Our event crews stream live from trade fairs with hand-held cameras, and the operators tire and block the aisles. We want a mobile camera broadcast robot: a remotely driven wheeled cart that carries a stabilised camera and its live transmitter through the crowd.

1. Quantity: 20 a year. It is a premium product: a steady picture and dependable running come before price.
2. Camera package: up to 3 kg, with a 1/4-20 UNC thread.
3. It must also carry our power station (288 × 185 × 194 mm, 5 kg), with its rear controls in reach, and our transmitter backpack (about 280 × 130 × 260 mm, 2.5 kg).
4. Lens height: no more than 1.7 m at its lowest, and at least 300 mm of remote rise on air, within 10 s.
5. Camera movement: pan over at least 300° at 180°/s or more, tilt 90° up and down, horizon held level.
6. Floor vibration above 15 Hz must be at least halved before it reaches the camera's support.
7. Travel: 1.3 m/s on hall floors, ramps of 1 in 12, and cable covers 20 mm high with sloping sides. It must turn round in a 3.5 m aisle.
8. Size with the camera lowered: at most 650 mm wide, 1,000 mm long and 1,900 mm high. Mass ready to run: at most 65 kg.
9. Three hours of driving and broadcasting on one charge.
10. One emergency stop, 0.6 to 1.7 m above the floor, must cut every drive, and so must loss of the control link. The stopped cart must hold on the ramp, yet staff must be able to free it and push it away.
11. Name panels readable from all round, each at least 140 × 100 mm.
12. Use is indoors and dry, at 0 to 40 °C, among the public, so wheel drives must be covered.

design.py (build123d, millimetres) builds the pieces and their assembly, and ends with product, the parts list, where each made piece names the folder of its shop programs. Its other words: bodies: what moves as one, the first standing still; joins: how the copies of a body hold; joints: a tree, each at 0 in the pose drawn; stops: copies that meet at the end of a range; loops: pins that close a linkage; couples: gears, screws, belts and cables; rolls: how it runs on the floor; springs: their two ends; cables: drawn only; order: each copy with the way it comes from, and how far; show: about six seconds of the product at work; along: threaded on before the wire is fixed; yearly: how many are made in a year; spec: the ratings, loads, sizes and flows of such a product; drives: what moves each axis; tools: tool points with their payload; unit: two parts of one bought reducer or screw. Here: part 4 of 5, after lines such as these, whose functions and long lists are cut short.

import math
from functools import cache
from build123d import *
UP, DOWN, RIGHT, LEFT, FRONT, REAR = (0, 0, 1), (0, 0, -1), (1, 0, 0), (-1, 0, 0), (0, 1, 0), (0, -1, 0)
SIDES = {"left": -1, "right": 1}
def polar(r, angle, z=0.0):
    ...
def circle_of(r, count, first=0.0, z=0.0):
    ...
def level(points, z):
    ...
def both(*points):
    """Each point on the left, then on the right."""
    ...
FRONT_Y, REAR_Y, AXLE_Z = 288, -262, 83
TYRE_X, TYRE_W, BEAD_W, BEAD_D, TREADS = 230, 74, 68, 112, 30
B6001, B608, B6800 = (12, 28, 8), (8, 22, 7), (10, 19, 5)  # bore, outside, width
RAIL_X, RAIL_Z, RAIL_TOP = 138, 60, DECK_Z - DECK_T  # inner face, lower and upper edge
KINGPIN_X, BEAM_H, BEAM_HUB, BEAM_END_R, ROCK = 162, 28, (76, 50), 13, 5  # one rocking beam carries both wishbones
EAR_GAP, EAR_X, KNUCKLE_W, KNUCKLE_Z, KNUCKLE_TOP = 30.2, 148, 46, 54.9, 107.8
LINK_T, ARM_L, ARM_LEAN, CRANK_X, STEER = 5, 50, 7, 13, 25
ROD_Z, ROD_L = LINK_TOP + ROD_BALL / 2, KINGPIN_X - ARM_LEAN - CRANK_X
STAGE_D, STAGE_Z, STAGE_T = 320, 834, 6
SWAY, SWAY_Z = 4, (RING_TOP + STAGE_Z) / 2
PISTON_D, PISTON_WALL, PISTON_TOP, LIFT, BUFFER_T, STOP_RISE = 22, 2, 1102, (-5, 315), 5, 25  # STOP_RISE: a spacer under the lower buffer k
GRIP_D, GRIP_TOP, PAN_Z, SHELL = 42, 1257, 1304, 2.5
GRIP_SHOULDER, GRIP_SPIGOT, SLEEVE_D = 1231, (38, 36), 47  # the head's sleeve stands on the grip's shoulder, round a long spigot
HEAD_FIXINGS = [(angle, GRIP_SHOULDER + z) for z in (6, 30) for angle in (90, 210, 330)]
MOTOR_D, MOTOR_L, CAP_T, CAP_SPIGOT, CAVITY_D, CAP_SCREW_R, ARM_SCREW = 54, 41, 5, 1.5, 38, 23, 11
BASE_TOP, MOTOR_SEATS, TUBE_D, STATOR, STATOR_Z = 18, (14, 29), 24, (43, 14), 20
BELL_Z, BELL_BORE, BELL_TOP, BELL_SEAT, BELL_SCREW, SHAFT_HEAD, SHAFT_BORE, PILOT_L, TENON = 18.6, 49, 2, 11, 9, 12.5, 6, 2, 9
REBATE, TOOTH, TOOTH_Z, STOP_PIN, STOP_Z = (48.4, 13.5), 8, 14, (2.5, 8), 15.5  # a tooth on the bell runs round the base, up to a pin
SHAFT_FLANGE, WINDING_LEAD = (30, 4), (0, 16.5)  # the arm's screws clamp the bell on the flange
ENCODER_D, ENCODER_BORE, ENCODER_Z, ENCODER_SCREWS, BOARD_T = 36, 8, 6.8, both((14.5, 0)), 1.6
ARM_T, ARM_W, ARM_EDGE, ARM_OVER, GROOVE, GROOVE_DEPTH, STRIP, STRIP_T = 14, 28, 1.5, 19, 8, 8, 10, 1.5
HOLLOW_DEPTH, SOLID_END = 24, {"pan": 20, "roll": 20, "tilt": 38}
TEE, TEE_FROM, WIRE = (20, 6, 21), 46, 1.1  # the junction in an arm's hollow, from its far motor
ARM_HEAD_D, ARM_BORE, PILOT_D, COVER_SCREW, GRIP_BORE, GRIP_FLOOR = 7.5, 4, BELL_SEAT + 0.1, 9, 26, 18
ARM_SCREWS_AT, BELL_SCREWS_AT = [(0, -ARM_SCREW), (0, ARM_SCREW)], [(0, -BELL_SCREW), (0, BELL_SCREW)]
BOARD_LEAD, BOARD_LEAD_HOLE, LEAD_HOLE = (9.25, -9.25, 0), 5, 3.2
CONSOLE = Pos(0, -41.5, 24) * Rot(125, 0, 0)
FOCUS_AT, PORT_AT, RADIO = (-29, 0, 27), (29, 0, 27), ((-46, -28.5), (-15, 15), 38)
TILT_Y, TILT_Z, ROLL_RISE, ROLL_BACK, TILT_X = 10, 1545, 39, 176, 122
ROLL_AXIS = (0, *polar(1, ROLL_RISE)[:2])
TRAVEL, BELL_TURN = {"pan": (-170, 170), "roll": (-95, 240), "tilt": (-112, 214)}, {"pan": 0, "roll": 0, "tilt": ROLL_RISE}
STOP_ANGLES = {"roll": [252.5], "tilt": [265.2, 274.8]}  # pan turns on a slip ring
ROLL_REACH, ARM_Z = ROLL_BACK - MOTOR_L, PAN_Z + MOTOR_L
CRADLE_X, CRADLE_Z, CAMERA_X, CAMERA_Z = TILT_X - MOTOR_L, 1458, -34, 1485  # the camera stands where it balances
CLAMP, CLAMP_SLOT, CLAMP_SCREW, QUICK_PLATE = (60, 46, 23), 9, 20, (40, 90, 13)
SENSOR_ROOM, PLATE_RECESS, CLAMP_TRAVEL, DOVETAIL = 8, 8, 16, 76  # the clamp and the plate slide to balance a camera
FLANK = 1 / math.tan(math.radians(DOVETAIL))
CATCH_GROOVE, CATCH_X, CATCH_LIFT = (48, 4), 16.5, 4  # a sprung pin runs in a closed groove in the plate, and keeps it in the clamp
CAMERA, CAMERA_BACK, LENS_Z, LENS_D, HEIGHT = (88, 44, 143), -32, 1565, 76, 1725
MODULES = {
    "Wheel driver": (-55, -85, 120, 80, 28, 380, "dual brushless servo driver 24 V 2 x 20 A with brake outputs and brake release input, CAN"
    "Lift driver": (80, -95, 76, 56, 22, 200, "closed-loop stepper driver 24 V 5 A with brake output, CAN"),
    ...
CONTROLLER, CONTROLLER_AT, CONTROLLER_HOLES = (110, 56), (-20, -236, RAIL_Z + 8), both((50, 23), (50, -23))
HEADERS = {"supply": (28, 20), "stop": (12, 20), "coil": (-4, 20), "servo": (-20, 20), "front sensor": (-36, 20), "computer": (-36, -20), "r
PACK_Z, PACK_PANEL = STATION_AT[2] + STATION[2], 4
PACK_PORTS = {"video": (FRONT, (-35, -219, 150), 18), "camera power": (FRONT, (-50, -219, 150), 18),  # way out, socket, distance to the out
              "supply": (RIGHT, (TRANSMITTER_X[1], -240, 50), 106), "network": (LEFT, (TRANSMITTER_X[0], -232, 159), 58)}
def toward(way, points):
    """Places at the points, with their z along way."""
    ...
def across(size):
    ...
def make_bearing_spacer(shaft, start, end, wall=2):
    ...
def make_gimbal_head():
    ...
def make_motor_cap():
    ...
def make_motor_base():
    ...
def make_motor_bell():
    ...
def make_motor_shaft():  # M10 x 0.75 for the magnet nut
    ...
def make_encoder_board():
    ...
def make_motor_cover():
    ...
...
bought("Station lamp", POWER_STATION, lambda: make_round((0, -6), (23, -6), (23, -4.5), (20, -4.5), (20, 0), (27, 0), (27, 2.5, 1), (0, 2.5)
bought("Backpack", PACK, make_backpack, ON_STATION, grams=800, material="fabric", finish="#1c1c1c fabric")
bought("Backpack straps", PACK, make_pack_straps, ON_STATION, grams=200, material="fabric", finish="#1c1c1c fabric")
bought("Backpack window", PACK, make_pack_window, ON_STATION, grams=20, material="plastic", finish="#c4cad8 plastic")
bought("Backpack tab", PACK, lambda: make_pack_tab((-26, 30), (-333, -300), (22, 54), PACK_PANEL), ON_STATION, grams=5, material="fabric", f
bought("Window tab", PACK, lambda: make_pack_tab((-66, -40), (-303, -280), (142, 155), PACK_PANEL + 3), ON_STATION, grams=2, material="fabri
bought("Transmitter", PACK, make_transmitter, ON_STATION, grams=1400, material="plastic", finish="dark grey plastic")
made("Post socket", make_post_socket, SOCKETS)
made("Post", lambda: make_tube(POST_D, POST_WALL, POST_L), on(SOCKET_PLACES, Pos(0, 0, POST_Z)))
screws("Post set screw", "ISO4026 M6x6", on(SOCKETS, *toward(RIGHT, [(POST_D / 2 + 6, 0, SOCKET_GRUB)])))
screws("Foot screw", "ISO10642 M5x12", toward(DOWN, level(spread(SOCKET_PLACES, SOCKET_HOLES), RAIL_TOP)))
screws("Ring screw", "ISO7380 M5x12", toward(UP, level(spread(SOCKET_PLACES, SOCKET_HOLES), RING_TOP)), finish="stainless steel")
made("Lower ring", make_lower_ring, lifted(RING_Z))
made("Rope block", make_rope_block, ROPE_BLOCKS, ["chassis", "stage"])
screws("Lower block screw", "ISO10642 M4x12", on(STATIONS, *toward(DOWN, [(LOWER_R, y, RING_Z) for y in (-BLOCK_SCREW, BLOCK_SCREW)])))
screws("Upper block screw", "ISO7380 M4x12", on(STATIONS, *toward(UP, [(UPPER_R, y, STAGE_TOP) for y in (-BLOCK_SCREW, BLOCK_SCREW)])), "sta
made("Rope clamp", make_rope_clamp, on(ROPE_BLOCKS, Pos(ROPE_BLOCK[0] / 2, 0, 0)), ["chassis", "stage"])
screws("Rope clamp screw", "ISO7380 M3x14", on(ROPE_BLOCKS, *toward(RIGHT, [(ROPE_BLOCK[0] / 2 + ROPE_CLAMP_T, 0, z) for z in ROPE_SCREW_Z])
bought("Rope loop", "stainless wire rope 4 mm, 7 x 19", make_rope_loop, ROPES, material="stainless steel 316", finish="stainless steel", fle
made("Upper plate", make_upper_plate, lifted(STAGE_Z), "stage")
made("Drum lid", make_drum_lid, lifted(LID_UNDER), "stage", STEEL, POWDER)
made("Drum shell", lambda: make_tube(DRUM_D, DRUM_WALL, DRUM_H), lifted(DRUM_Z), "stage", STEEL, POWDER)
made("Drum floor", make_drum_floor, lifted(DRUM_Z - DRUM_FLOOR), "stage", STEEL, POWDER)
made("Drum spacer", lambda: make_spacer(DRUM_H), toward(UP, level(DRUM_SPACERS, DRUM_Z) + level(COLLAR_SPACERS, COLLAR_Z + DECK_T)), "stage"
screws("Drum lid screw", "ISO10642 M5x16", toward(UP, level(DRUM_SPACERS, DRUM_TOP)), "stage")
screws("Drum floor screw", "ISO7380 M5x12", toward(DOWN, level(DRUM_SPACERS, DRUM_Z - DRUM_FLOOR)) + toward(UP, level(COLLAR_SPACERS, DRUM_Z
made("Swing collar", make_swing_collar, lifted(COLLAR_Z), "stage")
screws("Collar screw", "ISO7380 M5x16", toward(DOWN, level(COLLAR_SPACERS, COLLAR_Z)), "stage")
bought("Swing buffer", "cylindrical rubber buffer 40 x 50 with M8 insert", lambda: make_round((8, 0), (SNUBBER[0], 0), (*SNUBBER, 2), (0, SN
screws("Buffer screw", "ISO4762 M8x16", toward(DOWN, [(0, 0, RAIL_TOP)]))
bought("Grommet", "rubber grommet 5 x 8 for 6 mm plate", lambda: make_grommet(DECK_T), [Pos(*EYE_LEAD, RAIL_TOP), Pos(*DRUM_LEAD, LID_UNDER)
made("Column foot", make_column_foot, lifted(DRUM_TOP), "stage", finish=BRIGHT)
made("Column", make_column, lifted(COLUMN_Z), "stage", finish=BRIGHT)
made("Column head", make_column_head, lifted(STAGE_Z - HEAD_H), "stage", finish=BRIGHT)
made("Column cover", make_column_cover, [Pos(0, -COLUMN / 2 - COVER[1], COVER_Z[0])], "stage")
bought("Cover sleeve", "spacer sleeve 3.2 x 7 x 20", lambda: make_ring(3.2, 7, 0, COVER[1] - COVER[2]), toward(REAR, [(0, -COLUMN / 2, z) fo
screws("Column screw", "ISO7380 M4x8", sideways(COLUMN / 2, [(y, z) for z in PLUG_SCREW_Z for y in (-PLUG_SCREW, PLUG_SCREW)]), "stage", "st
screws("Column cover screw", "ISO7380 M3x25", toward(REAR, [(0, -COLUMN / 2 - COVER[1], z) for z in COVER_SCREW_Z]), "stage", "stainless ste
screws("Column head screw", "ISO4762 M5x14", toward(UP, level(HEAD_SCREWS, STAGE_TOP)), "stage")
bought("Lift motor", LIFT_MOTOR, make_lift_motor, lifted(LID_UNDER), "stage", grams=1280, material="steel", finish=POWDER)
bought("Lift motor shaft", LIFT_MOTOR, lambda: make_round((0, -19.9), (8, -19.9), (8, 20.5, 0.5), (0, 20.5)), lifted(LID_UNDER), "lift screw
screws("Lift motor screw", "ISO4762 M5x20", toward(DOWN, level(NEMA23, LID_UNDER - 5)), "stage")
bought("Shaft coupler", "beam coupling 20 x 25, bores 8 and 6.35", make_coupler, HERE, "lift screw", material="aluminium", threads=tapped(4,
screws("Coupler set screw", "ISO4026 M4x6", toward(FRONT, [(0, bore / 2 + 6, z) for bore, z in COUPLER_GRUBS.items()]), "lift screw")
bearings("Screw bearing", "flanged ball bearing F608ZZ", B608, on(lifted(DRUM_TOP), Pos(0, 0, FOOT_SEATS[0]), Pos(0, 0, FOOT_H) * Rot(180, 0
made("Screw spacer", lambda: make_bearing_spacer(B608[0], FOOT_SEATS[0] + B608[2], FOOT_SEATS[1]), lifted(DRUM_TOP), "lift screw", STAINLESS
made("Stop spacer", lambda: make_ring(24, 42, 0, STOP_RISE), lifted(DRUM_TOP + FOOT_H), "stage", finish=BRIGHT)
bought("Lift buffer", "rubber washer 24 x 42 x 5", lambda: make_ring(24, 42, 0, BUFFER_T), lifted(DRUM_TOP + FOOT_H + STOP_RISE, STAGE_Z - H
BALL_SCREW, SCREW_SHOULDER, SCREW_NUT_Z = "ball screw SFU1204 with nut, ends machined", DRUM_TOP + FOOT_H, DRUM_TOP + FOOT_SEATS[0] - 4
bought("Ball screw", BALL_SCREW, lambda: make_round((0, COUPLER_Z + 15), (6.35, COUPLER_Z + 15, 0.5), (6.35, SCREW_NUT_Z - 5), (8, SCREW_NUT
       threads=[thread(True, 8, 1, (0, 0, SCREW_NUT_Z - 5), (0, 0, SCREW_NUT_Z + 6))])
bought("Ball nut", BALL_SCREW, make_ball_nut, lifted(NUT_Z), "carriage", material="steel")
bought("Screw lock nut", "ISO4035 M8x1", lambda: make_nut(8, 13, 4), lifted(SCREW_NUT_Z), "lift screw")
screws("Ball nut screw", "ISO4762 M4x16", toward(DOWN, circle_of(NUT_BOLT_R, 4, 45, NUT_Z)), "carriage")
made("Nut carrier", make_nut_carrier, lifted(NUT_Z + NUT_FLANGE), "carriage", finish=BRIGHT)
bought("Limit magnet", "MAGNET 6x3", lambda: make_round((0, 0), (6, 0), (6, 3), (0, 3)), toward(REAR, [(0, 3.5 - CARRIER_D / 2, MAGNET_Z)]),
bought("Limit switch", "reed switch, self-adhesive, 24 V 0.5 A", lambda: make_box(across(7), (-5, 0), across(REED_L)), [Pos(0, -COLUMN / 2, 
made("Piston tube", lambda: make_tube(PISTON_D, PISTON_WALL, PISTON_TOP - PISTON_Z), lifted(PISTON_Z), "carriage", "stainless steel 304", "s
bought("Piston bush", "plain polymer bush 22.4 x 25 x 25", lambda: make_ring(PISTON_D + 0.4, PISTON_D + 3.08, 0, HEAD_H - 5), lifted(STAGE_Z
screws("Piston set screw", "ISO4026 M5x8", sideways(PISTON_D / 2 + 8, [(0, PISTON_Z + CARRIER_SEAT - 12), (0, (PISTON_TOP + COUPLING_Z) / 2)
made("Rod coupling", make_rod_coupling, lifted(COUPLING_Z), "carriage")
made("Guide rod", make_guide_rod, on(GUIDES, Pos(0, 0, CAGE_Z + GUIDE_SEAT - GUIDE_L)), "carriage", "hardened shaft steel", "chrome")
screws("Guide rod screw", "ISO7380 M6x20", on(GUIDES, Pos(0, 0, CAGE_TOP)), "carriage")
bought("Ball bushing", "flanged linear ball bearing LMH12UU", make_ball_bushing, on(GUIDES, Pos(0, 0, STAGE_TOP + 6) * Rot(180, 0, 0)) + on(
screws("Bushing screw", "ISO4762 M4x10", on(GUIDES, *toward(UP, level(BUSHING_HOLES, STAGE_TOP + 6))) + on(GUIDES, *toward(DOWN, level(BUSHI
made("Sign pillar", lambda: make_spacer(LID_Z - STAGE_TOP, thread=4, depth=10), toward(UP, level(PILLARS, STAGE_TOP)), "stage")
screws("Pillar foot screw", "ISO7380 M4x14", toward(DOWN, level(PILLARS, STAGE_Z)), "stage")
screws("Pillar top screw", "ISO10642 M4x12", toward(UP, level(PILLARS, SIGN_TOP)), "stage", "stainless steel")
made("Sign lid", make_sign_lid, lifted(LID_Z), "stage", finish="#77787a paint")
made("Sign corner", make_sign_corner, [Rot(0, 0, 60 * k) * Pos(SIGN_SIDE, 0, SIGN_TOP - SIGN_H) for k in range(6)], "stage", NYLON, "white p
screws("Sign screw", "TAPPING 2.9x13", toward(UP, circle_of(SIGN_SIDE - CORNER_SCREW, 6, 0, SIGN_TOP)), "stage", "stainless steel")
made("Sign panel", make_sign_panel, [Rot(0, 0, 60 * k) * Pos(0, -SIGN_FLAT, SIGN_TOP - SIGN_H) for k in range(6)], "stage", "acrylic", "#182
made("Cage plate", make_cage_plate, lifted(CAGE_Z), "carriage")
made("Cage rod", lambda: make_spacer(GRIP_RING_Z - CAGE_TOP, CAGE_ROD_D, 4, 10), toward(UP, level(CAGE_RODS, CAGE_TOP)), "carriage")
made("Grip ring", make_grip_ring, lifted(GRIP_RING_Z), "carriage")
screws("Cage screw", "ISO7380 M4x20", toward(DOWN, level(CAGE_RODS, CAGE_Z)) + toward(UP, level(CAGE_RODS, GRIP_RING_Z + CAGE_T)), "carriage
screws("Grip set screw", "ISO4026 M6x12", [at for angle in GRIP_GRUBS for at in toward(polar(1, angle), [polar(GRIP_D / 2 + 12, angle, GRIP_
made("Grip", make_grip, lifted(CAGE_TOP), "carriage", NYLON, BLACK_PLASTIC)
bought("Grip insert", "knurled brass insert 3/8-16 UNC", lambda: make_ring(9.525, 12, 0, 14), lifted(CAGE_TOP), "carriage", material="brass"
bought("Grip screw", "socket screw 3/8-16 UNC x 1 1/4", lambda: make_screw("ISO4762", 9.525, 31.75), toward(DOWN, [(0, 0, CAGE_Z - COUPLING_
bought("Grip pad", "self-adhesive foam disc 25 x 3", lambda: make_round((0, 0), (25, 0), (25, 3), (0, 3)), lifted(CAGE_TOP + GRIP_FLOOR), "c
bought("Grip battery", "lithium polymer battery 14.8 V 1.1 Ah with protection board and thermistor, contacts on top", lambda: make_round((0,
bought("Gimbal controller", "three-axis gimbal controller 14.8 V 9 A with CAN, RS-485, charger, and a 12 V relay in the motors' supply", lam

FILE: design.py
made("Gimbal head", make_gimbal_head, lifted(GRIP_TOP), "carriage", NYLON, BLACK_PLASTIC)
bought("Head insert", "INSERT M3x4", lambda: make_ring(3, 4, -4, 0), [at for angle, z in HEAD_FIXINGS for at in toward(polar(1, angle), [polar(GRIP_SPIGOT[0] / 2 - 0.1, angle, z)])], "carriage")
screws("Head screw", "ISO7380 M3x8", on(PLACES["Head insert"], Pos(0, 0, (SLEEVE_D - GRIP_SPIGOT[0]) / 2 - 0.4)), "carriage")
bought("Gimbal socket", "keyed panel socket 8 mm, six poles, 12 V 2 A", lambda: make_round((0, -9), (8, -9), (8, 0), (12, 0), (12, 3), (10, 3), (10, 9), (0, 9)), on(lifted(GRIP_TOP), *toward(RIGHT, [PORT_AT])), "carriage", grams=6, material="plastic", finish=BLACK_PLASTIC)
bought("Gimbal radio", "radio link module 2.4 GHz 5 V, self-adhesive", lambda: make_box(RADIO[0], RADIO[1], (0, RADIO[2]), 2), lifted(PAN_Z), "carriage", grams=22, material="plastic", finish=BLACK_PLASTIC)
bought("Console", "display module with joystick, keys and USB-C socket, 3.3 V", make_console, on(lifted(GRIP_TOP), CONSOLE), "carriage", grams=12, material="plastic", finish="dark grey plastic")
bought("Focus wheel", "thumb wheel with encoder 3.3 V", lambda: make_round((0, 0), (22, 0, 0.5), (22, 6, 1.5), (0, 6)), on(lifted(GRIP_TOP), *toward(LEFT, [FOCUS_AT])), "carriage", grams=10, material="plastic", finish=BLACK_PLASTIC)
SLIP_RING = "capsule slip ring 12.5 mm, 18 ways 2 A"
bought("Slip ring", SLIP_RING, lambda: make_round((0, -18), (12.5, -18), (12.5, 0), (5.1, 0), (5.1, -12), (0, -12)), lifted(PAN_Z), "carriage", grams=8, material="plastic")
bought("Slip ring rotor", SLIP_RING, lambda: make_round((0, -11.9), (5, -11.9), (5, 9.5), (SHAFT_BORE - 0.05, 9.5), (SHAFT_BORE - 0.05, 16, 0.3), (0, 16)), lifted(PAN_Z), "pan", grams=2, material="plastic")

CENTRE = Vector(0, TILT_Y, TILT_Z)
ROLL_CAP, ROLL_UP = CENTRE - Vector(ROLL_AXIS) * ROLL_BACK, Vector(RIGHT).cross(Vector(ROLL_AXIS))
STATORS = [Pos(0, 0, PAN_Z), frame(ROLL_CAP, LEFT, ROLL_AXIS), frame(CENTRE + Vector(TILT_X, 0, 0), ROLL_UP, LEFT)]
BELLS = [at * Rot(0, 0, turn) for at, turn in zip(STATORS, BELL_TURN.values())]
ARMS = {"pan": frame((0, 0, ARM_Z), REAR, LEFT), "roll": frame(CENTRE - Vector(ROLL_AXIS) * ROLL_REACH, RIGHT, ROLL_UP), "tilt": frame(CENTRE, RIGHT, REAR)}
FIXED, TURNING = ["carriage", "pan", "roll"], list(ARMS)
made("Motor cap", make_motor_cap, STATORS, FIXED)
made("Motor base", make_motor_base, STATORS, FIXED)
made("Motor bell", make_motor_bell, BELLS, TURNING)
made("Motor shaft", make_motor_shaft, BELLS, TURNING, "alloy steel 42CrMo4", "blackened steel")
made("Motor spacer", lambda: make_bearing_spacer(B6800[0], MOTOR_SEATS[0] + B6800[2], MOTOR_SEATS[1], 1.5), BELLS, TURNING, STAINLESS, "stainless steel")
STOP_PINS = [(k, angle) for k, arm in enumerate(ARMS) for angle in STOP_ANGLES.get(arm, [])]
bought("Stop pin", "ISO2338 2.5x8", lambda: make_dowel(*STOP_PIN), [STATORS[k] * toward(polar(1, angle), [polar(MOTOR_D / 2 - STOP_PIN[1], angle, STOP_Z)])[0] for k, angle in STOP_PINS], [FIXED[k] for k, _ in STOP_PINS])
bought("Lead sleeve", "nylon sleeve 2 x 3.1", lambda: make_ring(2, LEAD_HOLE - 0.1, 0, CAP_T + CAP_SPIGOT), on(STATORS, Pos(*WINDING_LEAD, BASE_TOP - 5.5)), FIXED, material="PA6")
bought("Board sleeve", "nylon sleeve 3.6 x 4.9", lambda: make_ring(3.6, BOARD_LEAD_HOLE - 0.1, -3, 5), on(STATORS, Pos(*BOARD_LEAD)), FIXED, material="PA6")
made("Encoder board", make_encoder_board, on(STATORS, Pos(0, 0, ENCODER_Z)), FIXED, "FR4", "green plastic")
FRAMELESS = "frameless brushless outrunner motor 43 x 14, 14.8 V, 18 slots, 24 poles"
bought("Stator", FRAMELESS, make_stator, STATORS, FIXED, grams=86, material="copper")
bought("Magnet ring", FRAMELESS, lambda: make_ring(STATOR[0] + 0.8, BELL_BORE - 0.06, STATOR_Z - 1, STATOR_Z + STATOR[1] + 1), BELLS, TURNING, grams=43, material="steel")
bearings("Motor bearing", "BEARING 6800", B6800, on(STATORS, *lifted(*MOTOR_SEATS)), FIXED, TURNING)
bought("Magnet nut", "encoder ring magnet N35, magnetised across its diameter, on a nut M10 x 0.75, 13 across flats", make_magnet_nut, BELLS, TURNING, material="steel", threads=[thread(False, 10, 0.75, (0, 0, MOTOR_SEATS[0] - 4.5), (0, 0, MOTOR_SEATS[0]))])
bought("Encoder washer", "NYLON M2", lambda: make_ring(2.2, 5, 0, 0.3), on(STATORS, *toward(UP, level(ENCODER_SCREWS, CAP_T + CAP_SPIGOT))), FIXED)
screws("Encoder screw", "ISO4762 M2x6", on(STATORS, *toward(UP, level(ENCODER_SCREWS, ENCODER_Z + BOARD_T))), FIXED)
screws("Cap screw", "ISO10642 M3x10", on(STATORS, *toward(DOWN, circle_of(CAP_SCREW_R, 3, 0))), FIXED)
bought("Pan motor washer", "ISO7089 M4", lambda: make_ring(4.3, 9, 0, 0.8), toward(DOWN, level(ARM_SCREWS_AT, PAN_Z - 5)), "carriage")
screws("Pan motor screw", "ISO4762 M4x12", toward(DOWN, level(ARM_SCREWS_AT, PAN_Z - 5.8)), "carriage")
screws("Bell screw", "ISO4762 M4x16", on(BELLS[:1], *toward(UP, level(BELL_SCREWS_AT, MOTOR_L + ARM_T - ARM_BORE))), "pan")
screws("Balance screw", "ISO7380 M4x20", on(BELLS[1:], *toward(UP, level(BELL_SCREWS_AT, MOTOR_L + ARM_T))), TURNING[1:])
screws("Arm screw", "ISO4762 M4x16", on(STATORS[1:], *toward(DOWN, level(ARM_SCREWS_AT, ARM_BORE - ARM_T))), FIXED[1:])
for arm, at in ARMS.items():
    made(f"{arm.title()} arm", lambda arm=arm: make_arm(arm), [at], arm)
    made(f"{arm.title()} arm strip", lambda arm=arm: make_strip(arm), [at * Pos(0, 0, ARM_W / 2 - STRIP_T)], arm, SHEET_ALU, "#7a1420 anodised" if arm == "roll" else BLACK)
LEAD_MOUTHS = [(arm, toward(way, [at])[0]) for arm in ARMS for at, way, d in lead_holes(arm) if d == SHAFT_BORE]
bought("Arm sleeve", "nylon sleeve 4.5 x 5.9", lambda: make_ring(4.5, SHAFT_BORE - 0.1, -3.5, 3), [ARMS[arm] * at for arm, at in LEAD_MOUTHS] + on(BELLS[1:], Pos(0, 0, MOTOR_L + PILOT_L - 2.5)), [arm for arm, _ in LEAD_MOUTHS] + TURNING[1:], material="PA6")
FAR_ENDS = {arm: ARMS[arm] * frame(path[-1], Vector(*path[-1]) - Vector(*path[-2][:2]), UP) for arm in ARMS for path in [groove_path(arm, 0)]}  # x runs on along the arm
bought("Bus tee", "junction with three keyed four-pole sockets, 24 V 6.5 A", lambda: make_box(across(TEE[0]), across(TEE[1]), (0, TEE[2])), [FAR_ENDS[arm] * Pos(-TEE_FROM, 0, ARM_W / 2 - HOLLOW_DEPTH) for arm in TURNING[:2]], TURNING[:2], grams=3, material="plastic")
COVERS = [ARMS[arm] * frame(arm_seats(arm)[k][0], DOWN, -Vector(arm_seats(arm)[k][1])) for arm, k in (("pan", 0), ("pan", 1), ("roll", 1))]
made("Motor cover", make_motor_cover, COVERS, ["pan", "pan", "roll"], NYLON, BLACK_PLASTIC)
screws("Cover screw", "ISO10642 M3x8", on(COVERS, Pos(COVER_SCREW, 0, ARM_T + 3)), ["pan", "pan", "roll"])
CLAMP_AT, CAMERA_AT, TOP_AT = Pos(CAMERA_X, TILT_Y, CRADLE_Z), Pos(CAMERA_X, CAMERA_BACK, CAMERA_Z), Pos(TOP_X, 0, CAMERA_Z + CAMERA[2])
made("Plate clamp", make_plate_clamp, [CLAMP_AT], "tilt")
screws("Plate clamp screw", "ISO4762 M4x16", on([CLAMP_AT], *toward(DOWN, both((CLAMP_SCREW, 0, ARM_BORE - ARM_T)))), "tilt")
bought("Attitude sensor", "inertial sensor module 8 to 24 V with its own regulator, RS-485", lambda: make_box(across(18), across(16), (SENSOR_ROOM - 3, SENSOR_ROOM)), [CLAMP_AT], "tilt", grams=2, material="plastic", finish="green plastic")
made("Camera plate", make_quick_plate, [Pos(CAMERA_X, TILT_Y, CAMERA_Z - QUICK_PLATE[2])], "tilt")
bought("Thumb screw", "knurled screw DIN 464 M4 x 16", make_thumb_screw, on([CLAMP_AT], *toward(LEFT, [(FLANK * (CLAMP_SLOT / 2 - 1.6) - QUICK_PLATE[0] / 2 - 16, 0, CLAMP[2] - CLAMP_SLOT / 2)])), "tilt", material="stainless steel", threads=[thread(True, 4, 0.7, (0, 0, 0), (0, 0, -16))])
PLUNGER, CATCH_AT = "index plunger M6, sprung pin 3, stroke 4", CLAMP_AT * toward(RIGHT, [(CLAMP[0] / 2, 0, CLAMP[2] - CLAMP_SLOT / 2)])[0]
bought("Catch body", PLUNGER, lambda: make_round((3.1, -10), (6, -10, 0.5), (6, 0), (9, 0), (9, 6), (3.1, 6)), [CATCH_AT], "tilt", material="stainless steel", threads=[thread(True, 6, 1, (0, 0, 0), (0, 0, -10))])
bought("Catch pin", PLUNGER, lambda: make_round((0, -13), (3, -13, 0.3), (3, 6), (12, 6), (12, 14, 1), (0, 14)), [CATCH_AT], "catch", material="stainless steel", finish="blackened steel")
screws("Top clamp set screw", "ISO4026 M4x8", on([TOP_AT], *toward(REAR, [(-12, TILT_Y - 18, 15)])), "tilt")
CAMERA_UNIT = "mirrorless video camera 7.2 V 8 W with DC inlet and zoom lens"
bought("Camera", CAMERA_UNIT, make_camera, [CAMERA_AT], "tilt", grams=700, material="plastic", finish="#2b2b2d plastic",
       threads=[thread(False, 6.35, 1.27, (0, CAMERA_SCREW_Y, 0), (0, CAMERA_SCREW_Y, 7)), thread(False, 6.35, 1.27, (TOP_X - CAMERA_X, CAMERA_SCREW_Y, CAMERA[2]), (TOP_X - CAMERA_X, CAMERA_SCREW_Y, CAMERA[2] - 7))])
bought("Camera screen", CAMERA_UNIT, lambda: make_box((-31.5, 30.5), (-2, 1.5), (54.5, 130.5)), [CAMERA_AT], "tilt", grams=40, material="glass", finish="#55565a plastic")
bought("Lens", CAMERA_UNIT, make_lens, on([CAMERA_AT], *toward(FRONT, [(0, CAMERA[1] + 4, LENS_Z - CAMERA_Z)])), "tilt", grams=350, material="plastic", finish=BLACK_PLASTIC)
bought("Camera screw", "camera screw 1/4-20 UNC x 3/8", lambda: make_screw("ISO4762", 6.35, 9.5), on([CAMERA_AT], *toward(DOWN, [(0, CAMERA_SCREW_Y, -5)]), *toward(UP, [(TOP_X - CAMERA_X, CAMERA_SCREW_Y, CAMERA[2] + 5)])), "tilt", material="stainless steel",
       threads=[thread(True, 6.35, 1.27, (0, 0, 0), (0, 0, -9.5))])
bought("Top clamp", "accessory clamp with 1/4 inch foot", make_top_clamp, [TOP_AT], "tilt", material="aluminium", finish=BLACK, threads=tapped(4, [(-12, TILT_Y - 18, 15)], 8, FRONT))
bought("Video converter", "HDMI to SDI converter 12 V 3 W with a regulated outlet 7.2 V 2 A", make_video_converter, [TOP_AT * Pos(0, TILT_Y, 10)], "tilt", grams=130, material="aluminium", finish="#d8d8d4 paint")


def copies(name):
    piece = MAKERS[name]()
    return [at * piece for at in PLACES[name]]


if __name__ == "__main__":
    assembly = Compound(children=[
        *copies("Deck"),  # Deck
        *copies("Hatch cover"),  # Hatch cover
        *copies("Driver hatch"),  # Driver hatch
        *copies("Hatch screw"),  # Hatch screw
        *copies("Rail"),  # Rail
        *copies("Rear cross member"),  # Rear cross member
        *copies("Front cross member"),  # Front cross member
        *copies("Bumper mount"),  # Bumper mount
        *copies("Belly pan"),  # Belly pan
        *copies("Ballast plate"),  # Ballast plate
        *copies("Ballast screw"),  # Ballast screw
        *copies("Nose plate"),  # Nose plate
        *copies("Nose brace"),  # Nose brace
        *copies("Brace screw"),  # Brace screw
        *copies("Brace tip screw"),  # Brace tip screw
        *copies("Side skirt"),  # Side skirt
        *copies("Bumper"),  # Bumper
        *copies("Bumper insert"),  # Bumper insert
        *copies("Bumper screw"),  # Bumper screw
        *copies("Frame screw"),  # Frame screw
        *copies("Deck screw"),  # Deck screw
        *copies("Pan screw"),  # Pan screw
        *copies("Nose screw"),  # Nose screw
        *copies("Skirt screw"),  # Skirt screw
        *copies("Outrigger plate"),  # Outrigger plate
        *copies("Outrigger bar"),  # Outrigger bar
        *copies("Bar screw"),  # Bar screw
        *copies("Outrigger screw"),  # Outrigger screw
        *copies("Wheel motor"),  # Wheel motor
        *copies("Wheel motor shaft"),  # Wheel motor shaft
        *copies("Wheel motor screw"),  # Wheel motor screw
        *copies("Motor pulley"),  # Motor pulley
        *copies("Pulley set screw"),  # Pulley set screw
        *copies("Motor key"),  # Motor key
        *copies("Wheel pulley"),  # Wheel pulley
        *copies("Pulley key"),  # Pulley key
        *copies("Belt"),  # Belt
        *copies("Pulley spacer"),  # Pulley spacer
        *copies("Left belt guard"),  # Left belt guard
        *copies("Right belt guard"),  # Right belt guard
        *copies("Guard screw"),  # Guard screw
        *copies("Bearing carrier"),  # Bearing carrier
        *copies("Carrier screw"),  # Carrier screw
        *copies("Wheel bearing outer ring"),  # Wheel bearing outer ring
        *copies("Wheel bearing inner ring"),  # Wheel bearing inner ring
        *copies("Bearing spacer"),  # Bearing spacer
        *copies("Rear axle"),  # Rear axle
        *copies("Front axle"),  # Front axle
        *copies("Axle nut"),  # Axle nut
        *copies("Rim"),  # Rim
        *copies("Tyre"),  # Tyre
        *copies("Bead ring"),  # Bead ring
        *copies("Bead screw"),  # Bead screw
        *copies("Wheel washer"),  # Wheel washer
        *copies("Wheel screw"),  # Wheel screw
        *copies("Front beam"),  # Front beam
        *copies("Pivot block"),  # Pivot block
        *copies("Pivot dowel"),  # Pivot dowel
        *copies("Pivot screw"),  # Pivot screw
        *copies("Trunnion"),  # Trunnion
        *copies("Trunnion bush"),  # Trunnion bush
        *copies("Rock pad"),  # Rock pad
        *copies("Cable clip"),  # Cable clip
        *copies("Front spring"),  # Front spring
        *copies("Spring pilot"),  # Spring pilot
        *copies("Spring pilot nut"),  # Spring pilot nut
        *copies("Knuckle"),  # Knuckle
        *copies("Kingpin bush"),  # Kingpin bush
        *copies("Kingpin"),  # Kingpin
        *copies("Steering arm"),  # Steering arm
        *copies("Steering arm screw"),  # Steering arm screw
        *copies("Steering servo"),  # Steering servo
        *copies("Servo horn"),  # Servo horn
        *copies("Servo screw"),  # Servo screw
        *copies("Steering crank"),  # Steering crank
        *copies("Crank screw"),  # Crank screw
        *copies("Servo saver"),  # Servo saver
        *copies("Saver screw"),  # Saver screw
        *copies("Steering stop"),  # Steering stop
        *copies("Rod end"),  # Rod end
        *copies("Rod end ball"),  # Rod end ball
        *copies("Rod end screw"),  # Rod end screw
        *copies("Rod end nut"),  # Rod end nut
        *copies("Tie rod"),  # Tie rod
        *copies("Tie rod nut"),  # Tie rod nut
        *copies("Battery"),  # Battery
        *copies("Battery strap"),  # Battery strap
        *copies("Battery pad"),  # Battery pad
        *copies("Battery chock"),  # Battery chock
        *copies("Strap screw"),  # Strap screw
        *copies("Wheel driver"),  # Wheel driver
        *copies("Lift driver"),  # Lift driver
        *copies("Contactor"),  # Contactor
        *copies("Junction block"),  # Junction block
        *copies("Converter"),  # Converter
        *copies("Computer"),  # Computer
        *copies("Network switch"),  # Network switch
        *copies("Radio receiver"),  # Radio receiver
        *copies("Module screw"),  # Module screw
        *copies("Controller board"),  # Controller board
        *copies("Board pillar"),  # Board pillar
        *copies("Board screw"),  # Board screw
        *copies("Range sensor"),  # Range sensor
        *copies("Sensor screw"),  # Sensor screw
        *copies("Driving camera"),  # Driving camera
        *copies("Driving camera screw"),  # Driving camera screw
        *copies("Power button"),  # Power button
        *copies("Charging socket"),  # Charging socket
        *copies("Brake release"),  # Brake release
        *copies("Aerial"),  # Aerial
        *copies("Fuse holder"),  # Fuse holder
        *copies("Fuse holder screw"),  # Fuse holder screw
        *copies("Panel nut"),  # Panel nut
        *copies("Stop button"),  # Stop button
        *copies("Stop button nut"),  # Stop button nut
        *copies("Cable gland"),  # Cable gland
        *copies("Cable tie"),  # Cable tie
        *copies("Tray"),  # Tray
        *copies("Tray spacer"),  # Tray spacer
        *copies("Tray spacer screw"),  # Tray spacer screw
        *copies("Tray screw"),  # Tray screw
        *copies("Side panel"),  # Side panel
        *copies("Side panel screw"),  # Side panel screw
        *copies("Tray corner"),  # Tray corner
        *copies("Tray buffer"),  # Tray buffer
        *copies("Station chock"),  # Station chock
        *copies("Tray fitting screw"),  # Tray fitting screw
        *copies("Side panel nut"),  # Side panel nut
        *copies("Power station"),  # Power station
        *copies("Station handle"),  # Station handle
        *copies("Station display"),  # Station display
        *copies("Station lamp"),  # Station lamp
        *copies("Backpack"),  # Backpack
        *copies("Backpack straps"),  # Backpack straps
        *copies("Backpack window"),  # Backpack window
        *copies("Backpack tab"),  # Backpack tab
        *copies("Window tab"),  # Window tab
        *copies("Transmitter"),  # Transmitter
        *copies("Post socket"),  # Post socket
        *copies("Post"),  # Post
        *copies("Post set screw"),  # Post set screw
        *copies("Foot screw"),  # Foot screw
        *copies("Ring screw"),  # Ring screw
        *copies("Lower ring"),  # Lower ring
        *copies("Rope block"),  # Rope block
        *copies("Lower block screw"),  # Lower block screw
        *copies("Upper block screw"),  # Upper block screw
        *copies("Rope clamp"),  # Rope clamp
        *copies("Rope clamp screw"),  # Rope clamp screw
        *copies("Rope loop"),  # Rope loop
        *copies("Upper plate"),  # Upper plate
        *copies("Drum lid"),  # Drum lid
        *copies("Drum shell"),  # Drum shell
        *copies("Drum floor"),  # Drum floor
        *copies("Drum spacer"),  # Drum spacer
        *copies("Drum lid screw"),  # Drum lid screw
        *copies("Drum floor screw"),  # Drum floor screw
        *copies("Swing collar"),  # Swing collar
        *copies("Collar screw"),  # Collar screw
        *copies("Swing buffer"),  # Swing buffer
        *copies("Buffer screw"),  # Buffer screw
        *copies("Grommet"),  # Grommet
        *copies("Column foot"),  # Column foot
        *copies("Column"),  # Column
        *copies("Column head"),  # Column head
        *copies("Column cover"),  # Column cover
        *copies("Cover sleeve"),  # Cover sleeve
        *copies("Column screw"),  # Column screw
        *copies("Column cover screw"),  # Column cover screw
        *copies("Column head screw"),  # Column head screw
        *copies("Lift motor"),  # Lift motor
        *copies("Lift motor shaft"),  # Lift motor shaft
        *copies("Lift motor screw"),  # Lift motor screw
        *copies("Shaft coupler"),  # Shaft coupler
        *copies("Coupler set screw"),  # Coupler set screw
        *copies("Screw bearing outer ring"),  # Screw bearing outer ring
        *copies("Screw bearing inner ring"),  # Screw bearing inner ring
        *copies("Screw spacer"),  # Screw spacer
        *copies("Stop spacer"),  # Stop spacer
        *copies("Lift buffer"),  # Lift buffer
        *copies("Ball screw"),  # Ball screw
        *copies("Ball nut"),  # Ball nut
        *copies("Screw lock nut"),  # Screw lock nut
        *copies("Ball nut screw"),  # Ball nut screw
        *copies("Nut carrier"),  # Nut carrier
        *copies("Limit magnet"),  # Limit magnet
        *copies("Limit switch"),  # Limit switch
        *copies("Piston tube"),  # Piston tube
        *copies("Piston bush"),  # Piston bush
        *copies("Piston set screw"),  # Piston set screw
        *copies("Rod coupling"),  # Rod coupling
        *copies("Guide rod"),  # Guide rod
        *copies("Guide rod screw"),  # Guide rod screw
        *copies("Ball bushing"),  # Ball bushing
        *copies("Bushing screw"),  # Bushing screw
        *copies("Sign pillar"),  # Sign pillar
        *copies("Pillar foot screw"),  # Pillar foot screw
        *copies("Pillar top screw"),  # Pillar top screw
        *copies("Sign lid"),  # Sign lid
        *copies("Sign corner"),  # Sign corner
        *copies("Sign screw"),  # Sign screw
        *copies("Sign panel"),  # Sign panel
        *copies("Cage plate"),  # Cage plate
        *copies("Cage rod"),  # Cage rod
        *copies("Grip ring"),  # Grip ring
        *copies("Cage screw"),  # Cage screw
        *copies("Grip set screw"),  # Grip set screw
        *copies("Grip"),  # Grip
        *copies("Grip insert"),  # Grip insert
        *copies("Grip screw"),  # Grip screw
        *copies("Grip pad"),  # Grip pad
        *copies("Grip battery"),  # Grip battery
        *copies("Gimbal controller"),  # Gimbal controller
        *copies("Gimbal head"),  # Gimbal head
        *copies("Head insert"),  # Head insert
        *copies("Head screw"),  # Head screw
        *copies("Gimbal socket"),  # Gimbal socket
        *copies("Gimbal radio"),  # Gimbal radio
        *copies("Console"),  # Console
        *copies("Focus wheel"),  # Focus wheel
        *copies("Slip ring"),  # Slip ring
        *copies("Slip ring rotor"),  # Slip ring rotor
        *copies("Motor cap"),  # Motor cap
        *copies("Motor base"),  # Motor base
        *copies("Motor bell"),  # Motor bell
        *copies("Motor shaft"),  # Motor shaft
        *copies("Motor spacer"),  # Motor spacer
        *copies("Stop pin"),  # Stop pin
        *copies("Lead sleeve"),  # Lead sleeve
        *copies("Board sleeve"),  # Board sleeve
        *copies("Encoder board"),  # Encoder board
        *copies("Stator"),  # Stator
        *copies("Magnet ring"),  # Magnet ring
        *copies("Motor bearing outer ring"),  # Motor bearing outer ring
        *copies("Motor bearing inner ring"),  # Motor bearing inner ring
        *copies("Magnet nut"),  # Magnet nut
        *copies("Encoder washer"),  # Encoder washer
        *copies("Encoder screw"),  # Encoder screw
        *copies("Cap screw"),  # Cap screw
        *copies("Pan motor washer"),  # Pan motor washer
        *copies("Pan motor screw"),  # Pan motor screw
        *copies("Bell screw"),  # Bell screw
        *copies("Balance screw"),  # Balance screw
        *copies("Arm screw"),  # Arm screw
        *copies("Pan arm"),  # Pan arm
        *copies("Pan arm strip"),  # Pan arm strip
        *copies("Roll arm"),  # Roll arm
        *copies("Roll arm strip"),  # Roll arm strip
        *copies("Tilt arm"),  # Tilt arm
        *copies("Tilt arm strip"),  # Tilt arm strip
        *copies("Arm sleeve"),  # Arm sleeve
        *copies("Bus tee"),  # Bus tee
        *copies("Motor cover"),  # Motor cover
        *copies("Cover screw"),  # Cover screw
        *copies("Plate clamp"),  # Plate clamp
        *copies("Plate clamp screw"),  # Plate clamp screw
        *copies("Attitude sensor"),  # Attitude sensor
        *copies("Camera plate"),  # Camera plate
        *copies("Thumb screw"),  # Thumb screw
        *copies("Catch body"),  # Catch body
        *copies("Catch pin"),  # Catch pin
        *copies("Top clamp set screw"),  # Top clamp set screw
        *copies("Camera"),  # Camera
        *copies("Camera screen"),  # Camera screen
        *copies("Lens"),  # Lens
        *copies("Camera screw"),  # Camera screw
        *copies("Top clamp"),  # Top clamp
        *copies("Video converter"),  # Video converter
    ])


def named(name, *numbers):
    return [f"{name}-{k}" for k in numbers or range(1, len(PLACES[name]) + 1)]


def share(name, k, of):
    """The k-th of so many equal lots of a piece's copies."""
    each = len(PLACES[name]) // of
    return named(name, *range(k * each + 1, (k + 1) * each + 1))


def place_of(copy):
    name, _, number = copy.rpartition("-")
    return PLACES[name][int(number) - 1]


def point(at, *p):
    return [round(v, 4) for v in (at * Pos(*p)).position]


def direction(at, way):
    return [round(v, 6) for v in (at * Pos(*way)).position - at.position]


def put(names, way=None, travel=40, **words):
    return [{"put": names, **({"from": list(way), "travel": travel} if way else {}), **words}]


def along(names, way=UP, travel=30):
    """Steps for copies that each come in along the given way of their own."""
    lots = {}
    for copy in names:
        lots.setdefault(tuple(direction(place_of(copy), way)), []).append(copy)
    return [step for way, lot in lots.items() for step in put(lot, way, travel)]


def group(name, steps):
    return [{"group": name, "steps": steps}]


def bearing_step(name, k, way):
    return put([f"{name} outer ring-{k}", f"{name} inner ring-{k}"], way, 20)


def hub_steps(k, plate, axle):
    out, back = direction(HUBS[k], UP), direction(HUBS[k], DOWN)
    return (put([f"Bearing carrier-{k + 1}"]) + bearing_step("Wheel bearing", 2 * k + 2, out) + put([f"Bearing spacer-{k + 1}"], back, 50) + bearing_step("Wheel bearing", 2 * k + 1, back)
            + put([plate], back, 15) + along(share("Carrier screw", k, 4)) + put([axle], out, 100))


def drive_steps(k):
    n, out, back = k + 1, direction(HUBS[k], UP), direction(HUBS[k], DOWN)
    hub = hub_steps(k, f"Outrigger plate-{n}", f"Rear axle-{n}") + put([f"Pulley spacer-{n}"], back, 45) + put([f"Pulley key-{n}"], UP, 10)
    hub += put([f"{list(SIDES)[k].title()} belt guard-1"], back, 45) + along(share("Guard screw", k, 2), travel=20) + put([f"Wheel pulley-{n}"], back, 50) + put([f"Axle nut-{n}"], back, 15)
    # The closed belt lies on the large pulley and is hooked over the small one as the hub comes on
    return group(f"rear hub {n}", hub) + group(f"drive {n}", put([f"Rail-{n}"]) + put(share("Outrigger bar", k, 2), out) + along(share("Bar screw", k, 2)) + put([f"Wheel motor-{n}", f"Wheel motor shaft-{n}"], back, 45)
                                               + along(share("Wheel motor screw", k, 2)) + put([f"Motor key-{n}"], UP, 10) + put([f"Motor pulley-{n}"], out, 30) + along([f"Pulley set screw-{n}"]) + put([f"@rear hub {n}"], out, 50)
                                               + put([f"Belt-{n}"], in_place="wound") + along(share("Outrigger screw", k, 2)))


def wheel_steps(k):
    n, out = k + 1, direction(HUBS[k], UP)
    return (group(f"wheel {n}", put([f"Rim-{n}"]) + put([f"Tyre-{n}"], out, 80) + put([f"Bead ring-{n}"], out, 15) + along(share("Bead screw", k, 4), travel=75))
            + put([f"@wheel {n}"], out, 80) + put([f"Wheel washer-{n}"], out, 30) + along(share("Wheel screw", k, 4)))


def tie_rod_steps(k):
    first, second = 2 * k + 1, 2 * k + 2
    ends = [step for n in (first, second) for step in put([f"Rod end-{n}", f"Rod end ball-{n}"], direction(ROD_ENDS[n - 1], LEFT), 20)]
    return group(f"tie rod {k + 1}", put([f"Tie rod-{k + 1}"]) + along(named("Tie rod nut", first, second), DOWN, 20) + ends) + put([f"@tie rod {k + 1}"], UP, 20)


def motor_steps(k):
    n, out, back = k + 1, direction(STATORS[k], UP), direction(STATORS[k], DOWN)
    rotor = put([f"Motor bell-{n}"]) + put([f"Motor shaft-{n}"], back, 15) + put([f"Magnet ring-{n}"], back, 20) + put([f"Arm sleeve-{len(LEAD_MOUTHS) + k}"], out, 10) * (k > 0)
    cap = put([f"Motor cap-{n}"]) + put([f"Board sleeve-{n}"], back, 10) + put(share("Encoder washer", k, 3), out, 5) + put([f"Encoder board-{n}"], out, 5) + along(share("Encoder screw", k, 3))
    return (group(f"rotor {n}", rotor) + group(f"cap {n}", cap)
            + group(f"motor {n}", put([f"Motor base-{n}"]) + put([f"Lead sleeve-{n}"], out, 20) + along([f"Stop pin-{j + 1}" for j, (its, _) in enumerate(STOP_PINS) if its == k], travel=10)
                    + bearing_step("Motor bearing", 2 * k + 1, back) + put([f"Motor spacer-{n}"], out, 20) + bearing_step("Motor bearing", 2 * k + 2, out) + put([f"Stator-{n}"], out, 20) + put([f"@rotor {n}"], out, 30)
                    + put([f"Magnet nut-{n}"], back, 15) + put([f"@cap {n}"], back, 15) + along(share("Cap screw", k, 3))))


FRONT_AXLE = (put(["Front beam-1"]) + along(named("Kingpin bush") + named("Trunnion bush") + named("Steering stop"), travel=20) + put(["Steering servo-1", "Servo horn-1"], UP, 50) + along(named("Servo screw")))
for k, out in enumerate((LEFT, RIGHT)):
    FRONT_AXLE += (group(f"knuckle {k + 1}", hub_steps(k + 2, f"Knuckle-{k + 1}", f"Front axle-{k + 1}") + put([f"Axle nut-{k + 3}"], (-out[0], 0, 0), 45) + put([f"Steering arm-{k + 1}"], UP, 10) + along(share("Steering arm screw", k, 2)))
                   + put([f"@knuckle {k + 1}"], out, 45) + put([f"Kingpin-{k + 1}"], UP, 65))
FRONT_AXLE += (group("crank", put(["Steering crank-1"]) + put(["Servo saver-1"], UP, 10) + along(named("Saver screw")) + tie_rod_steps(0) + tie_rod_steps(1) + along(named("Rod end screw", 1, 3)) + along(named("Rod end nut", 1, 3), travel=10))
               + put(["@crank"], UP, 30) + along(named("Crank screw")) + along(named("Rod end screw", 2, 4)) + along(named("Rod end nut", 2, 4), travel=10))
for k, pin in enumerate((REAR, FRONT)):
    FRONT_AXLE += group(f"pivot {k + 1}", put([f"Pivot block-{k + 1}"]) + put([f"Trunnion-{k + 1}"], (0, -pin[1], 0), 15) + along(share("Pivot dowel", k, 2), travel=10)) + put([f"@pivot {k + 1}"], pin, 25)


def bumper_steps(k):
    n, out = k + 1, (REAR, FRONT)[k]
    return (put([f"Range sensor-{n}"], out, 20) + along(share("Sensor screw", k, 2))
            + group(f"bumper {n}", put([f"Bumper-{n}"]) + along(share("Bumper insert", k, 2), travel=12)) + put([f"@bumper {n}"], out, 20) + along(share("Bumper screw", k, 2), travel=18))


CHASSIS = (put(["Belly pan-1"]) + put(["Ballast plate-1"], DOWN, 20) + along(named("Ballast screw")) + drive_steps(0) + put(["@drive 1"], UP, 100) + drive_steps(1) + put(["@drive 2"], UP, 100) + along(named("Pan screw"))
           + put(["Rear cross member-1", "Front cross member-1"], UP, 80) + along(named("Frame screw")) + bumper_steps(0) + put(["Nose plate-1"], DOWN, 20)
           + group("nose", put(["Bumper mount-1"]) + bumper_steps(1)) + put(["@nose"], UP) + along(named("Nose screw")) + put(named("Rock pad") + named("Cable clip"), UP, 10)
           + group("front axle", FRONT_AXLE) + put(["@front axle"], UP, 95) + along(named("Pivot screw")))
CHASSIS += (put(["Battery pad-2"], REAR, 10) + put(["Battery chock-1"], UP, 80) + put(["Battery-1"], UP, 80) + group("strap", put(["Battery strap-1"]) + put(["Battery pad-1"], DOWN, 70)) + put(["@strap"], UP, 80) + along(named("Strap screw"))
            + put([f"{module}-1" for module in MODULES], UP, 80) + along(named("Module screw")) + along(named("Board pillar")) + put(["Controller board-1"], UP, 70) + along(named("Board screw"))
            + put(["Side skirt-1"], LEFT, 50) + put(["Side skirt-2"], RIGHT, 50) + along(named("Skirt screw"), travel=12)
            + group("deck", put(["Deck-1"]) + put(named("Post socket", 1, 2, 3, 4) + named("Tray spacer") + named("Cable gland") + ["Power button-1", "Charging socket-1", "Brake release-1", "Aerial-1", "Fuse holder-1", "Swing buffer-1", "Grommet-1"], UP, 50)
                    + along(named("Foot screw") + named("Tray spacer screw") + named("Fuse holder screw") + named("Buffer screw")) + put(named("Panel nut"), DOWN, 45) + put(["Hatch cover-1", "Driver hatch-1"], UP, 10) + along(named("Hatch screw")))
            + put(["@deck"], UP, 60) + along(named("Deck screw")) + put(named("Front spring"), UP, 60)
            + group("brace", put(["Nose brace-1"]) + along(named("Spring pilot")) + along(named("Spring pilot nut"))) + put(["@brace"], UP, 40) + along(named("Brace screw") + named("Brace tip screw"))
            + [step for k in range(4) for step in wheel_steps(k)])

LIFT_UNIT = (put(["Column foot-1"]) + bearing_step("Screw bearing", 2, UP) + put(["Screw spacer-1"], DOWN, 55) + bearing_step("Screw bearing", 1, DOWN) + put(["Stop spacer-1"], UP, 10) + put(["Lift buffer-1"], UP, 10)
             + group("piston", put(["Nut carrier-1"]) + put(["Limit magnet-1"], REAR, 8) + put(["Piston tube-1"], UP, 35) + along(named("Piston set screw", 1, 3)))
             + group("ram", put(["Ball screw-1", "Ball nut-1"]) + put(["@piston"], UP, 410) + along(named("Ball nut screw"), travel=20)) + put(["@ram"], UP, 50) + put(["Screw lock nut-1", "Shaft coupler-1"], DOWN, 45)
             + put(["Drum lid-1"], DOWN, 10) + put(["Grommet-2"], UP, 12) + put(["Lift motor-1", "Lift motor shaft-1"], DOWN, 30) + along(named("Lift motor screw")) + along(named("Coupler set screw"), travel=35)
             + put(["Column-1"], UP, 775) + group("column head", put(["Column head-1"]) + put(["Piston bush-1"], UP, 30) + put(["Lift buffer-2"], DOWN, 10)) + put(["@column head"], UP, 305) + along(named("Column screw"))
             + put(named("Limit switch"), REAR, 10) + put(named("Cover sleeve"), REAR, 10) + put(["Column cover-1"], REAR, 30) + along(named("Column cover screw"))
             + put(share("Drum spacer", 0, 2), DOWN, 20) + along(named("Drum lid screw")) + put(["Drum shell-1"], DOWN, 110)
             + group("drum floor", put(["Drum floor-1"]) + put(share("Drum spacer", 1, 2), DOWN, 10) + along(share("Drum floor screw", 1, 2))) + put(["@drum floor"], DOWN, 45) + along(share("Drum floor screw", 0, 2))
             + put(["Swing collar-1"], DOWN, 10) + along(named("Collar screw"))
             + group("upper plate", put(["Upper plate-1"]) + put(share("Rope block", 1, 2), DOWN, 10) + along(named("Upper block screw")) + put(share("Ball bushing", 0, 2), UP, 35) + along(share("Bushing screw", 0, 2)))
             + put(["@upper plate"], UP, 280) + along(named("Column head screw")))

TOWER = (put(named("Post"), UP, 30)
         + group("ring", put(["Lower ring-1"]) + put(share("Rope block", 0, 2), UP, 10) + along(named("Lower block screw")) + put(share("Post socket", 1, 2) + ["Driving camera-1"], DOWN, 10) + along(named("Ring screw") + named("Driving camera screw"))
                 + put(["Stop button-1"], UP, 50) + put(["Stop button nut-1"], DOWN, 45))
         + put(["@ring"], UP, 30) + along(named("Post set screw"), travel=12) + put(named("Cable tie"), in_place="tied") + group("lift", LIFT_UNIT) + put(["@lift"], UP, 620)
         + put(named("Rope loop"), in_place="threaded") + along(named("Rope clamp"), RIGHT, 10) + along(named("Rope clamp screw"), travel=16)
         + group("sign", put(["Sign lid-1"]) + put(share("Ball bushing", 1, 2) + named("Sign pillar"), DOWN, 35) + along(share("Bushing screw", 1, 2) + named("Pillar top screw"))
                 + put(named("Sign corner"), DOWN, 10) + along(named("Sign screw")) + along(named("Sign panel"), REAR, 10))
         + put(["@sign"], UP, 250))

GIMBAL = (motor_steps(0) + group("head", put(["@motor 1"]) + put(["Gimbal head-1"], DOWN, 10) + along(named("Pan motor washer"), travel=75) + along(named("Pan motor screw"), travel=75) + put(["Slip ring-1", "Slip ring rotor-1"], DOWN, 95)
                                 + along(["Console-1", "Focus wheel-1", "Gimbal radio-1", "Gimbal socket-1"], travel=12))
          + put(["@head"], UP, 50) + along(named("Head screw")))
PLATE_CLAMP = group("plate clamp", put(["Plate clamp-1"]) + put(["Attitude sensor-1"], DOWN, 12)) + put(["@plate clamp"], UP, 10) + along(named("Plate clamp screw"))
for k, arm in enumerate(ARMS):
    if k:
        GIMBAL += motor_steps(k) + put([f"@motor {k + 1}"], direction(STATORS[k], UP), 10) + along(share("Arm screw", k - 1, 2))
    inside = along([f"Arm sleeve-{j + 1}" for j, (its, _) in enumerate(LEAD_MOUTHS) if its == arm], travel=8) + (PLATE_CLAMP if arm == "tilt" else along([f"Bus tee-{k + 1}"]))
    GIMBAL += group(f"{arm} arm", put([f"{arm.title()} arm-1"]) + inside) + put([f"@{arm} arm"], direction(STATORS[k], UP), 10) + along(share("Balance screw", k - 1, 2) if k else named("Bell screw"), travel=22)
# The wires are threaded with bare terminals, which then snap into their plugs; strips and covers close the ways afterwards
GIMBAL += along([f"{arm.title()} arm strip-1" for arm in ARMS], travel=5) + along(named("Motor cover"), travel=20) + along(named("Cover screw"))
GIMBAL += (group("camera", put(["Camera-1", "Camera screen-1", "Lens-1"]) + put(["Camera plate-1"], DOWN, 10) + put(["Top clamp-1"], UP, 10) + along(named("Camera screw")) + put(["Video converter-1"], UP, 15) + along(["Top clamp set screw-1"]))
           + put(["@camera"], FRONT, 80) + along(["Thumb screw-1"]) + put(["Catch body-1", "Catch pin-1"], RIGHT, 15))

CAGE = (group("grip", put(["Grip-1"]) + put(["Grip insert-1"], DOWN, 20) + along(named("Head insert"), travel=8) + put(["Grip pad-1"], UP, 125) + put(["Grip battery-1"], UP, 125) + put(["Gimbal controller-1"], UP, 20))
        + group("cage", put(["Cage plate-1"]) + put(named("Cage rod"), UP, 10) + put(["Grip ring-1"], UP, 10) + along(named("Cage screw")) + put(["@grip"], UP, 110) + put(["Rod coupling-1"], DOWN, 10) + along(["Grip screw-1"], travel=60) + along(named("Grip set screw"))
                + put(named("Guide rod"), DOWN, 10) + along(named("Guide rod screw"), travel=25))
        + put(["@cage"], UP, 640) + along(named("Piston set screw", 2, 4), travel=12)
        + [step for screw, way in zip(named("Pillar foot screw"), circle_of(250, 3, 50)) for step in put([screw], path=[[0, 0, -160], [round(v) for v in way]])])

LOAD = (group("tray", put(["Tray-1"]) + put(["Side panel-1"], LEFT, 10) + put(["Side panel-2"], RIGHT, 10) + put(named("Tray corner") + named("Station chock"), UP, 80)
              + along(named("Side panel screw") + named("Tray fitting screw")) + along(named("Side panel nut"), travel=6) + put(["Tray buffer-1"], REAR, 10))
        + put(["@tray"], REAR, 260) + along(named("Tray screw"))
        + put(["Power station-1", "Station handle-1", "Station display-1", "Station lamp-1"], UP, 110)
        + put(["Backpack-1", "Backpack window-1", "Backpack tab-1", "Window tab-1", "Transmitter-1"], REAR, 150) + put(["Backpack straps-1"], in_place="tied"))


def pairs(first, second, how):
    """Joins each copy of the first piece to its share of the second."""
    return [[a, named(second)[k * len(named(second)) // len(named(first))], how] for k, a in enumerate(named(first))]


JOINS = [join for first, second, how in (
    ("Bumper insert", "Bumper", "press"), ("Wheel bearing outer ring", "Bearing carrier", "press"), ("Trunnion", "Pivot block", "press"), ("Trunnion bush", "Front beam", "press"), ("Kingpin bush", "Front beam", "press"),
    ("Pivot dowel", "Pivot block", "press"), ("Steering stop", "Front beam", "press"), ("Rock pad", "Nose plate", "glue"), ("Cable clip", "Nose plate", "glue"), ("Tyre", "Rim", "glue"), ("Power station", "Tray", "rests"), ("Tray buffer", "Tray", "glue"),
    ("Screw bearing outer ring", "Column foot", "press"), ("Limit magnet", "Nut carrier", "glue"), ("Limit switch", "Column", "glue"), ("Piston bush", "Column head", "press"),
    ("Grip insert", "Grip", "glue"), ("Head insert", "Grip", "press"), ("Gimbal radio", "Gimbal head", "glue"), ("Grip pad", "Grip", "glue"), ("Console", "Gimbal head", "glue"), ("Focus wheel", "Gimbal head", "glue"), ("Slip ring", "Gimbal head", "glue"),
    ("Gimbal socket", "Gimbal head", "glue"), ("Lead sleeve", "Motor base", "glue"), ("Board sleeve", "Motor cap", "glue"),
    ("Motor shaft", "Motor bell", "press"), ("Magnet ring", "Motor bell", "glue"), ("Stator", "Motor base", "glue"), ("Motor bearing outer ring", "Motor base", "press"), ("Attitude sensor", "Plate clamp", "glue"),
    *[(f"{arm.title()} arm strip", f"{arm.title()} arm", "glue") for arm in ARMS]) for join in pairs(first, second, how)]
JOINS += [[f"Sign panel-{k + 1}", f"Sign corner-{(k + j) % 6 + 1}", "glue"] for k in range(6) for j in (4, 5)]
JOINS += [[pin, f"Motor base-{k + 1}", "press"] for pin, (k, _) in zip(named("Stop pin"), STOP_PINS)] + [[tie, "Post-1", "tie"] for tie in named("Cable tie")]
JOINS += [["Bus tee-1", "Pan arm-1", "glue"], ["Bus tee-2", "Roll arm-1", "glue"], ["Battery pad-1", "Battery strap-1", "glue"], ["Battery pad-2", "Front cross member-1", "glue"]]
JOINS += [[sleeve, seat, "glue"] for sleeve, seat in zip(named("Arm sleeve"), [f"{arm.title()} arm-1" for arm, _ in LEAD_MOUTHS] + named("Motor shaft", 2, 3))]
JOINS += [["Slip ring rotor-1", "Motor shaft-1", "glue"], ["Backpack straps-1", "Post-4", "tie"], ["Stop spacer-1", "Column foot-1", "glue"], ["Lift buffer-1", "Stop spacer-1", "glue"], ["Lift buffer-2", "Column head-1", "glue"]]


def hinge(name, parent, at, axis, limits=None, **words):
    return {"name": name, "type": "hinge", "on": parent, "moves": name, "at": list(at), "axis": list(axis), **({"range": list(limits)} if limits else {}), **words}

JOINTS = [
    hinge("beam", "chassis", (0, FRONT_Y, AXLE_Z), FRONT, (-ROCK, ROCK), holds_by="load"),
    hinge("steer", "beam", (0, FRONT_Y, KNUCKLE_TOP), UP, (-STEER, STEER), moves="crank"),
    *[hinge(name, "beam", (*at, AXLE_Z), UP) for name, at in zip(KNUCKLES, KINGPINS)],
    *[hinge(name, "crank", (*at, ROD_Z), UP) for name, at in zip(TIE_RODS, ROD_PINS[::2])],  # ball ends, which work in one plane
    *[hinge(name, parent, point(at, 0, 0, TYRE_X), LEFT) for name, parent, at in zip(WHEELS, CARRIERS, HUBS)],
    *[hinge(name, "chassis", point(at, 0, 0, RAIL_X), LEFT) for name, at in zip(ROTORS, MOTOR_AXES)],
    {"name": "sway", "type": "ball", "on": "chassis", "moves": "stage", "at": [0, 0, SWAY_Z], "axis": list(UP), "range": [-SWAY, SWAY]},  # the ropes are its bearing, and also let it shift and bounce
    {"name": "lift", "type": "slide", "on": "stage", "moves": "carriage", "at": [0, 0, STAGE_Z], "axis": list(UP), "range": list(LIFT)},
    hinge("lift screw", "stage", (0, 0, SCREW_SHOULDER), UP),
    hinge("camera pan", "carriage", point(STATORS[0], 0, 0, STATOR_Z), UP, TRAVEL["pan"], moves="pan"),
    hinge("camera roll", "pan", point(STATORS[1], 0, 0, STATOR_Z), ROLL_AXIS, TRAVEL["roll"], moves="roll"),
    hinge("camera tilt", "roll", point(STATORS[2], 0, 0, STATOR_Z), LEFT, TRAVEL["tilt"], moves="tilt"),
    {"name": "catch", "type": "slide", "on": "tilt", "moves": "catch", "at": point(CATCH_AT, 0, 0, 0), "axis": list(RIGHT), "range": [0, CATCH_LIFT], "holds_by": ["Catch body-1", "Catch pin-1"]},
]


def lead(d, *legs, finish="black rubber"):
    """A cable through legs of (body, point, ...); a point may carry its direction."""
    stops = [(body, p) for body, *points in legs for p in points]
    at = [Vector(*p[:3]) for _, p in stops]
    ways = [Vector(p[3]) if len(p) > 3 else sum(((at[j + 1] - at[j]).normalized() for j in (k - 1, k) if 0 <= j < len(at) - 1), Vector()) for k, (_, p) in enumerate(stops)]
    return {"d": d, "finish": finish, "through": [[body, [round(v, 2) for v in p], [round(v, 3) for v in way.normalized()]] for (body, _), p, way in zip(stops, at, ways)]}


def socket(module, x, way):
    cx, cy, _, _, height = MODULES[module][:5]
    return cx + x, cy, RAIL_Z + height + 5, way


def header(name, way):
    return CONTROLLER_AT[0] + HEADERS[name][0], CONTROLLER_AT[1] + HEADERS[name][1], CONTROLLER_AT[2] + BOARD_T, way


def port(name):
    """Points of a lead through the backpack's side, into the transmitter."""
    way, at, distance = PACK_PORTS[name]
    return [(*(Vector(at) + Vector(way) * out + Vector(0, 0, PACK_Z)), tuple(-Vector(way))) for out in (distance, 0)]


def within(at, *points):
    return [(*point(at, *p[:3]), direction(at, p[3])) for p in points]


def bus(*legs):
    """The gimbal's three wires side by side: plus, minus, and the twisted data pair."""
    stops, sides = [(body, Vector(*p[:3]), Vector(p[3]).normalized()) for body, *points in legs for p in points], []
    for k, (_, _, way) in enumerate(stops):
        before = stops[max(k - 1, 0)][2]
        side = sides[-1] if k else Plane((0, 0, 0), z_dir=way).x_dir
        sides.append(side - (before + way) * (side.dot(way) / (1 + before.dot(way))))
    return [lead(WIRE, *[(body, (*(at + side * u + way.cross(side) * v), tuple(way))) for (body, at, way), side in zip(stops, sides)], finish=finish)
            for (u, v, _), finish in zip(circle_of(0.6 * WIRE, 3), (RED, "black rubber", "white rubber"))]


def round_corners(arm, z):
    """Points of a lead before and after each corner of an arm."""
    path, run = arm_path(arm), []
    for a, corner, b in zip(path, path[1:], path[2:]):
        at = Vector(*corner[:2], z)
        ways = (at - Vector(*a[:2], z)).normalized(), (Vector(*b[:2], z) - at).normalized()
        run += [(*(at + way * (sign * corner[2] * math.tan(math.radians(ways[0].get_angle(ways[1])) / 2))), tuple(way)) for sign, way in zip((-1, 1), ways)]
    return within(ARMS[arm], *run)
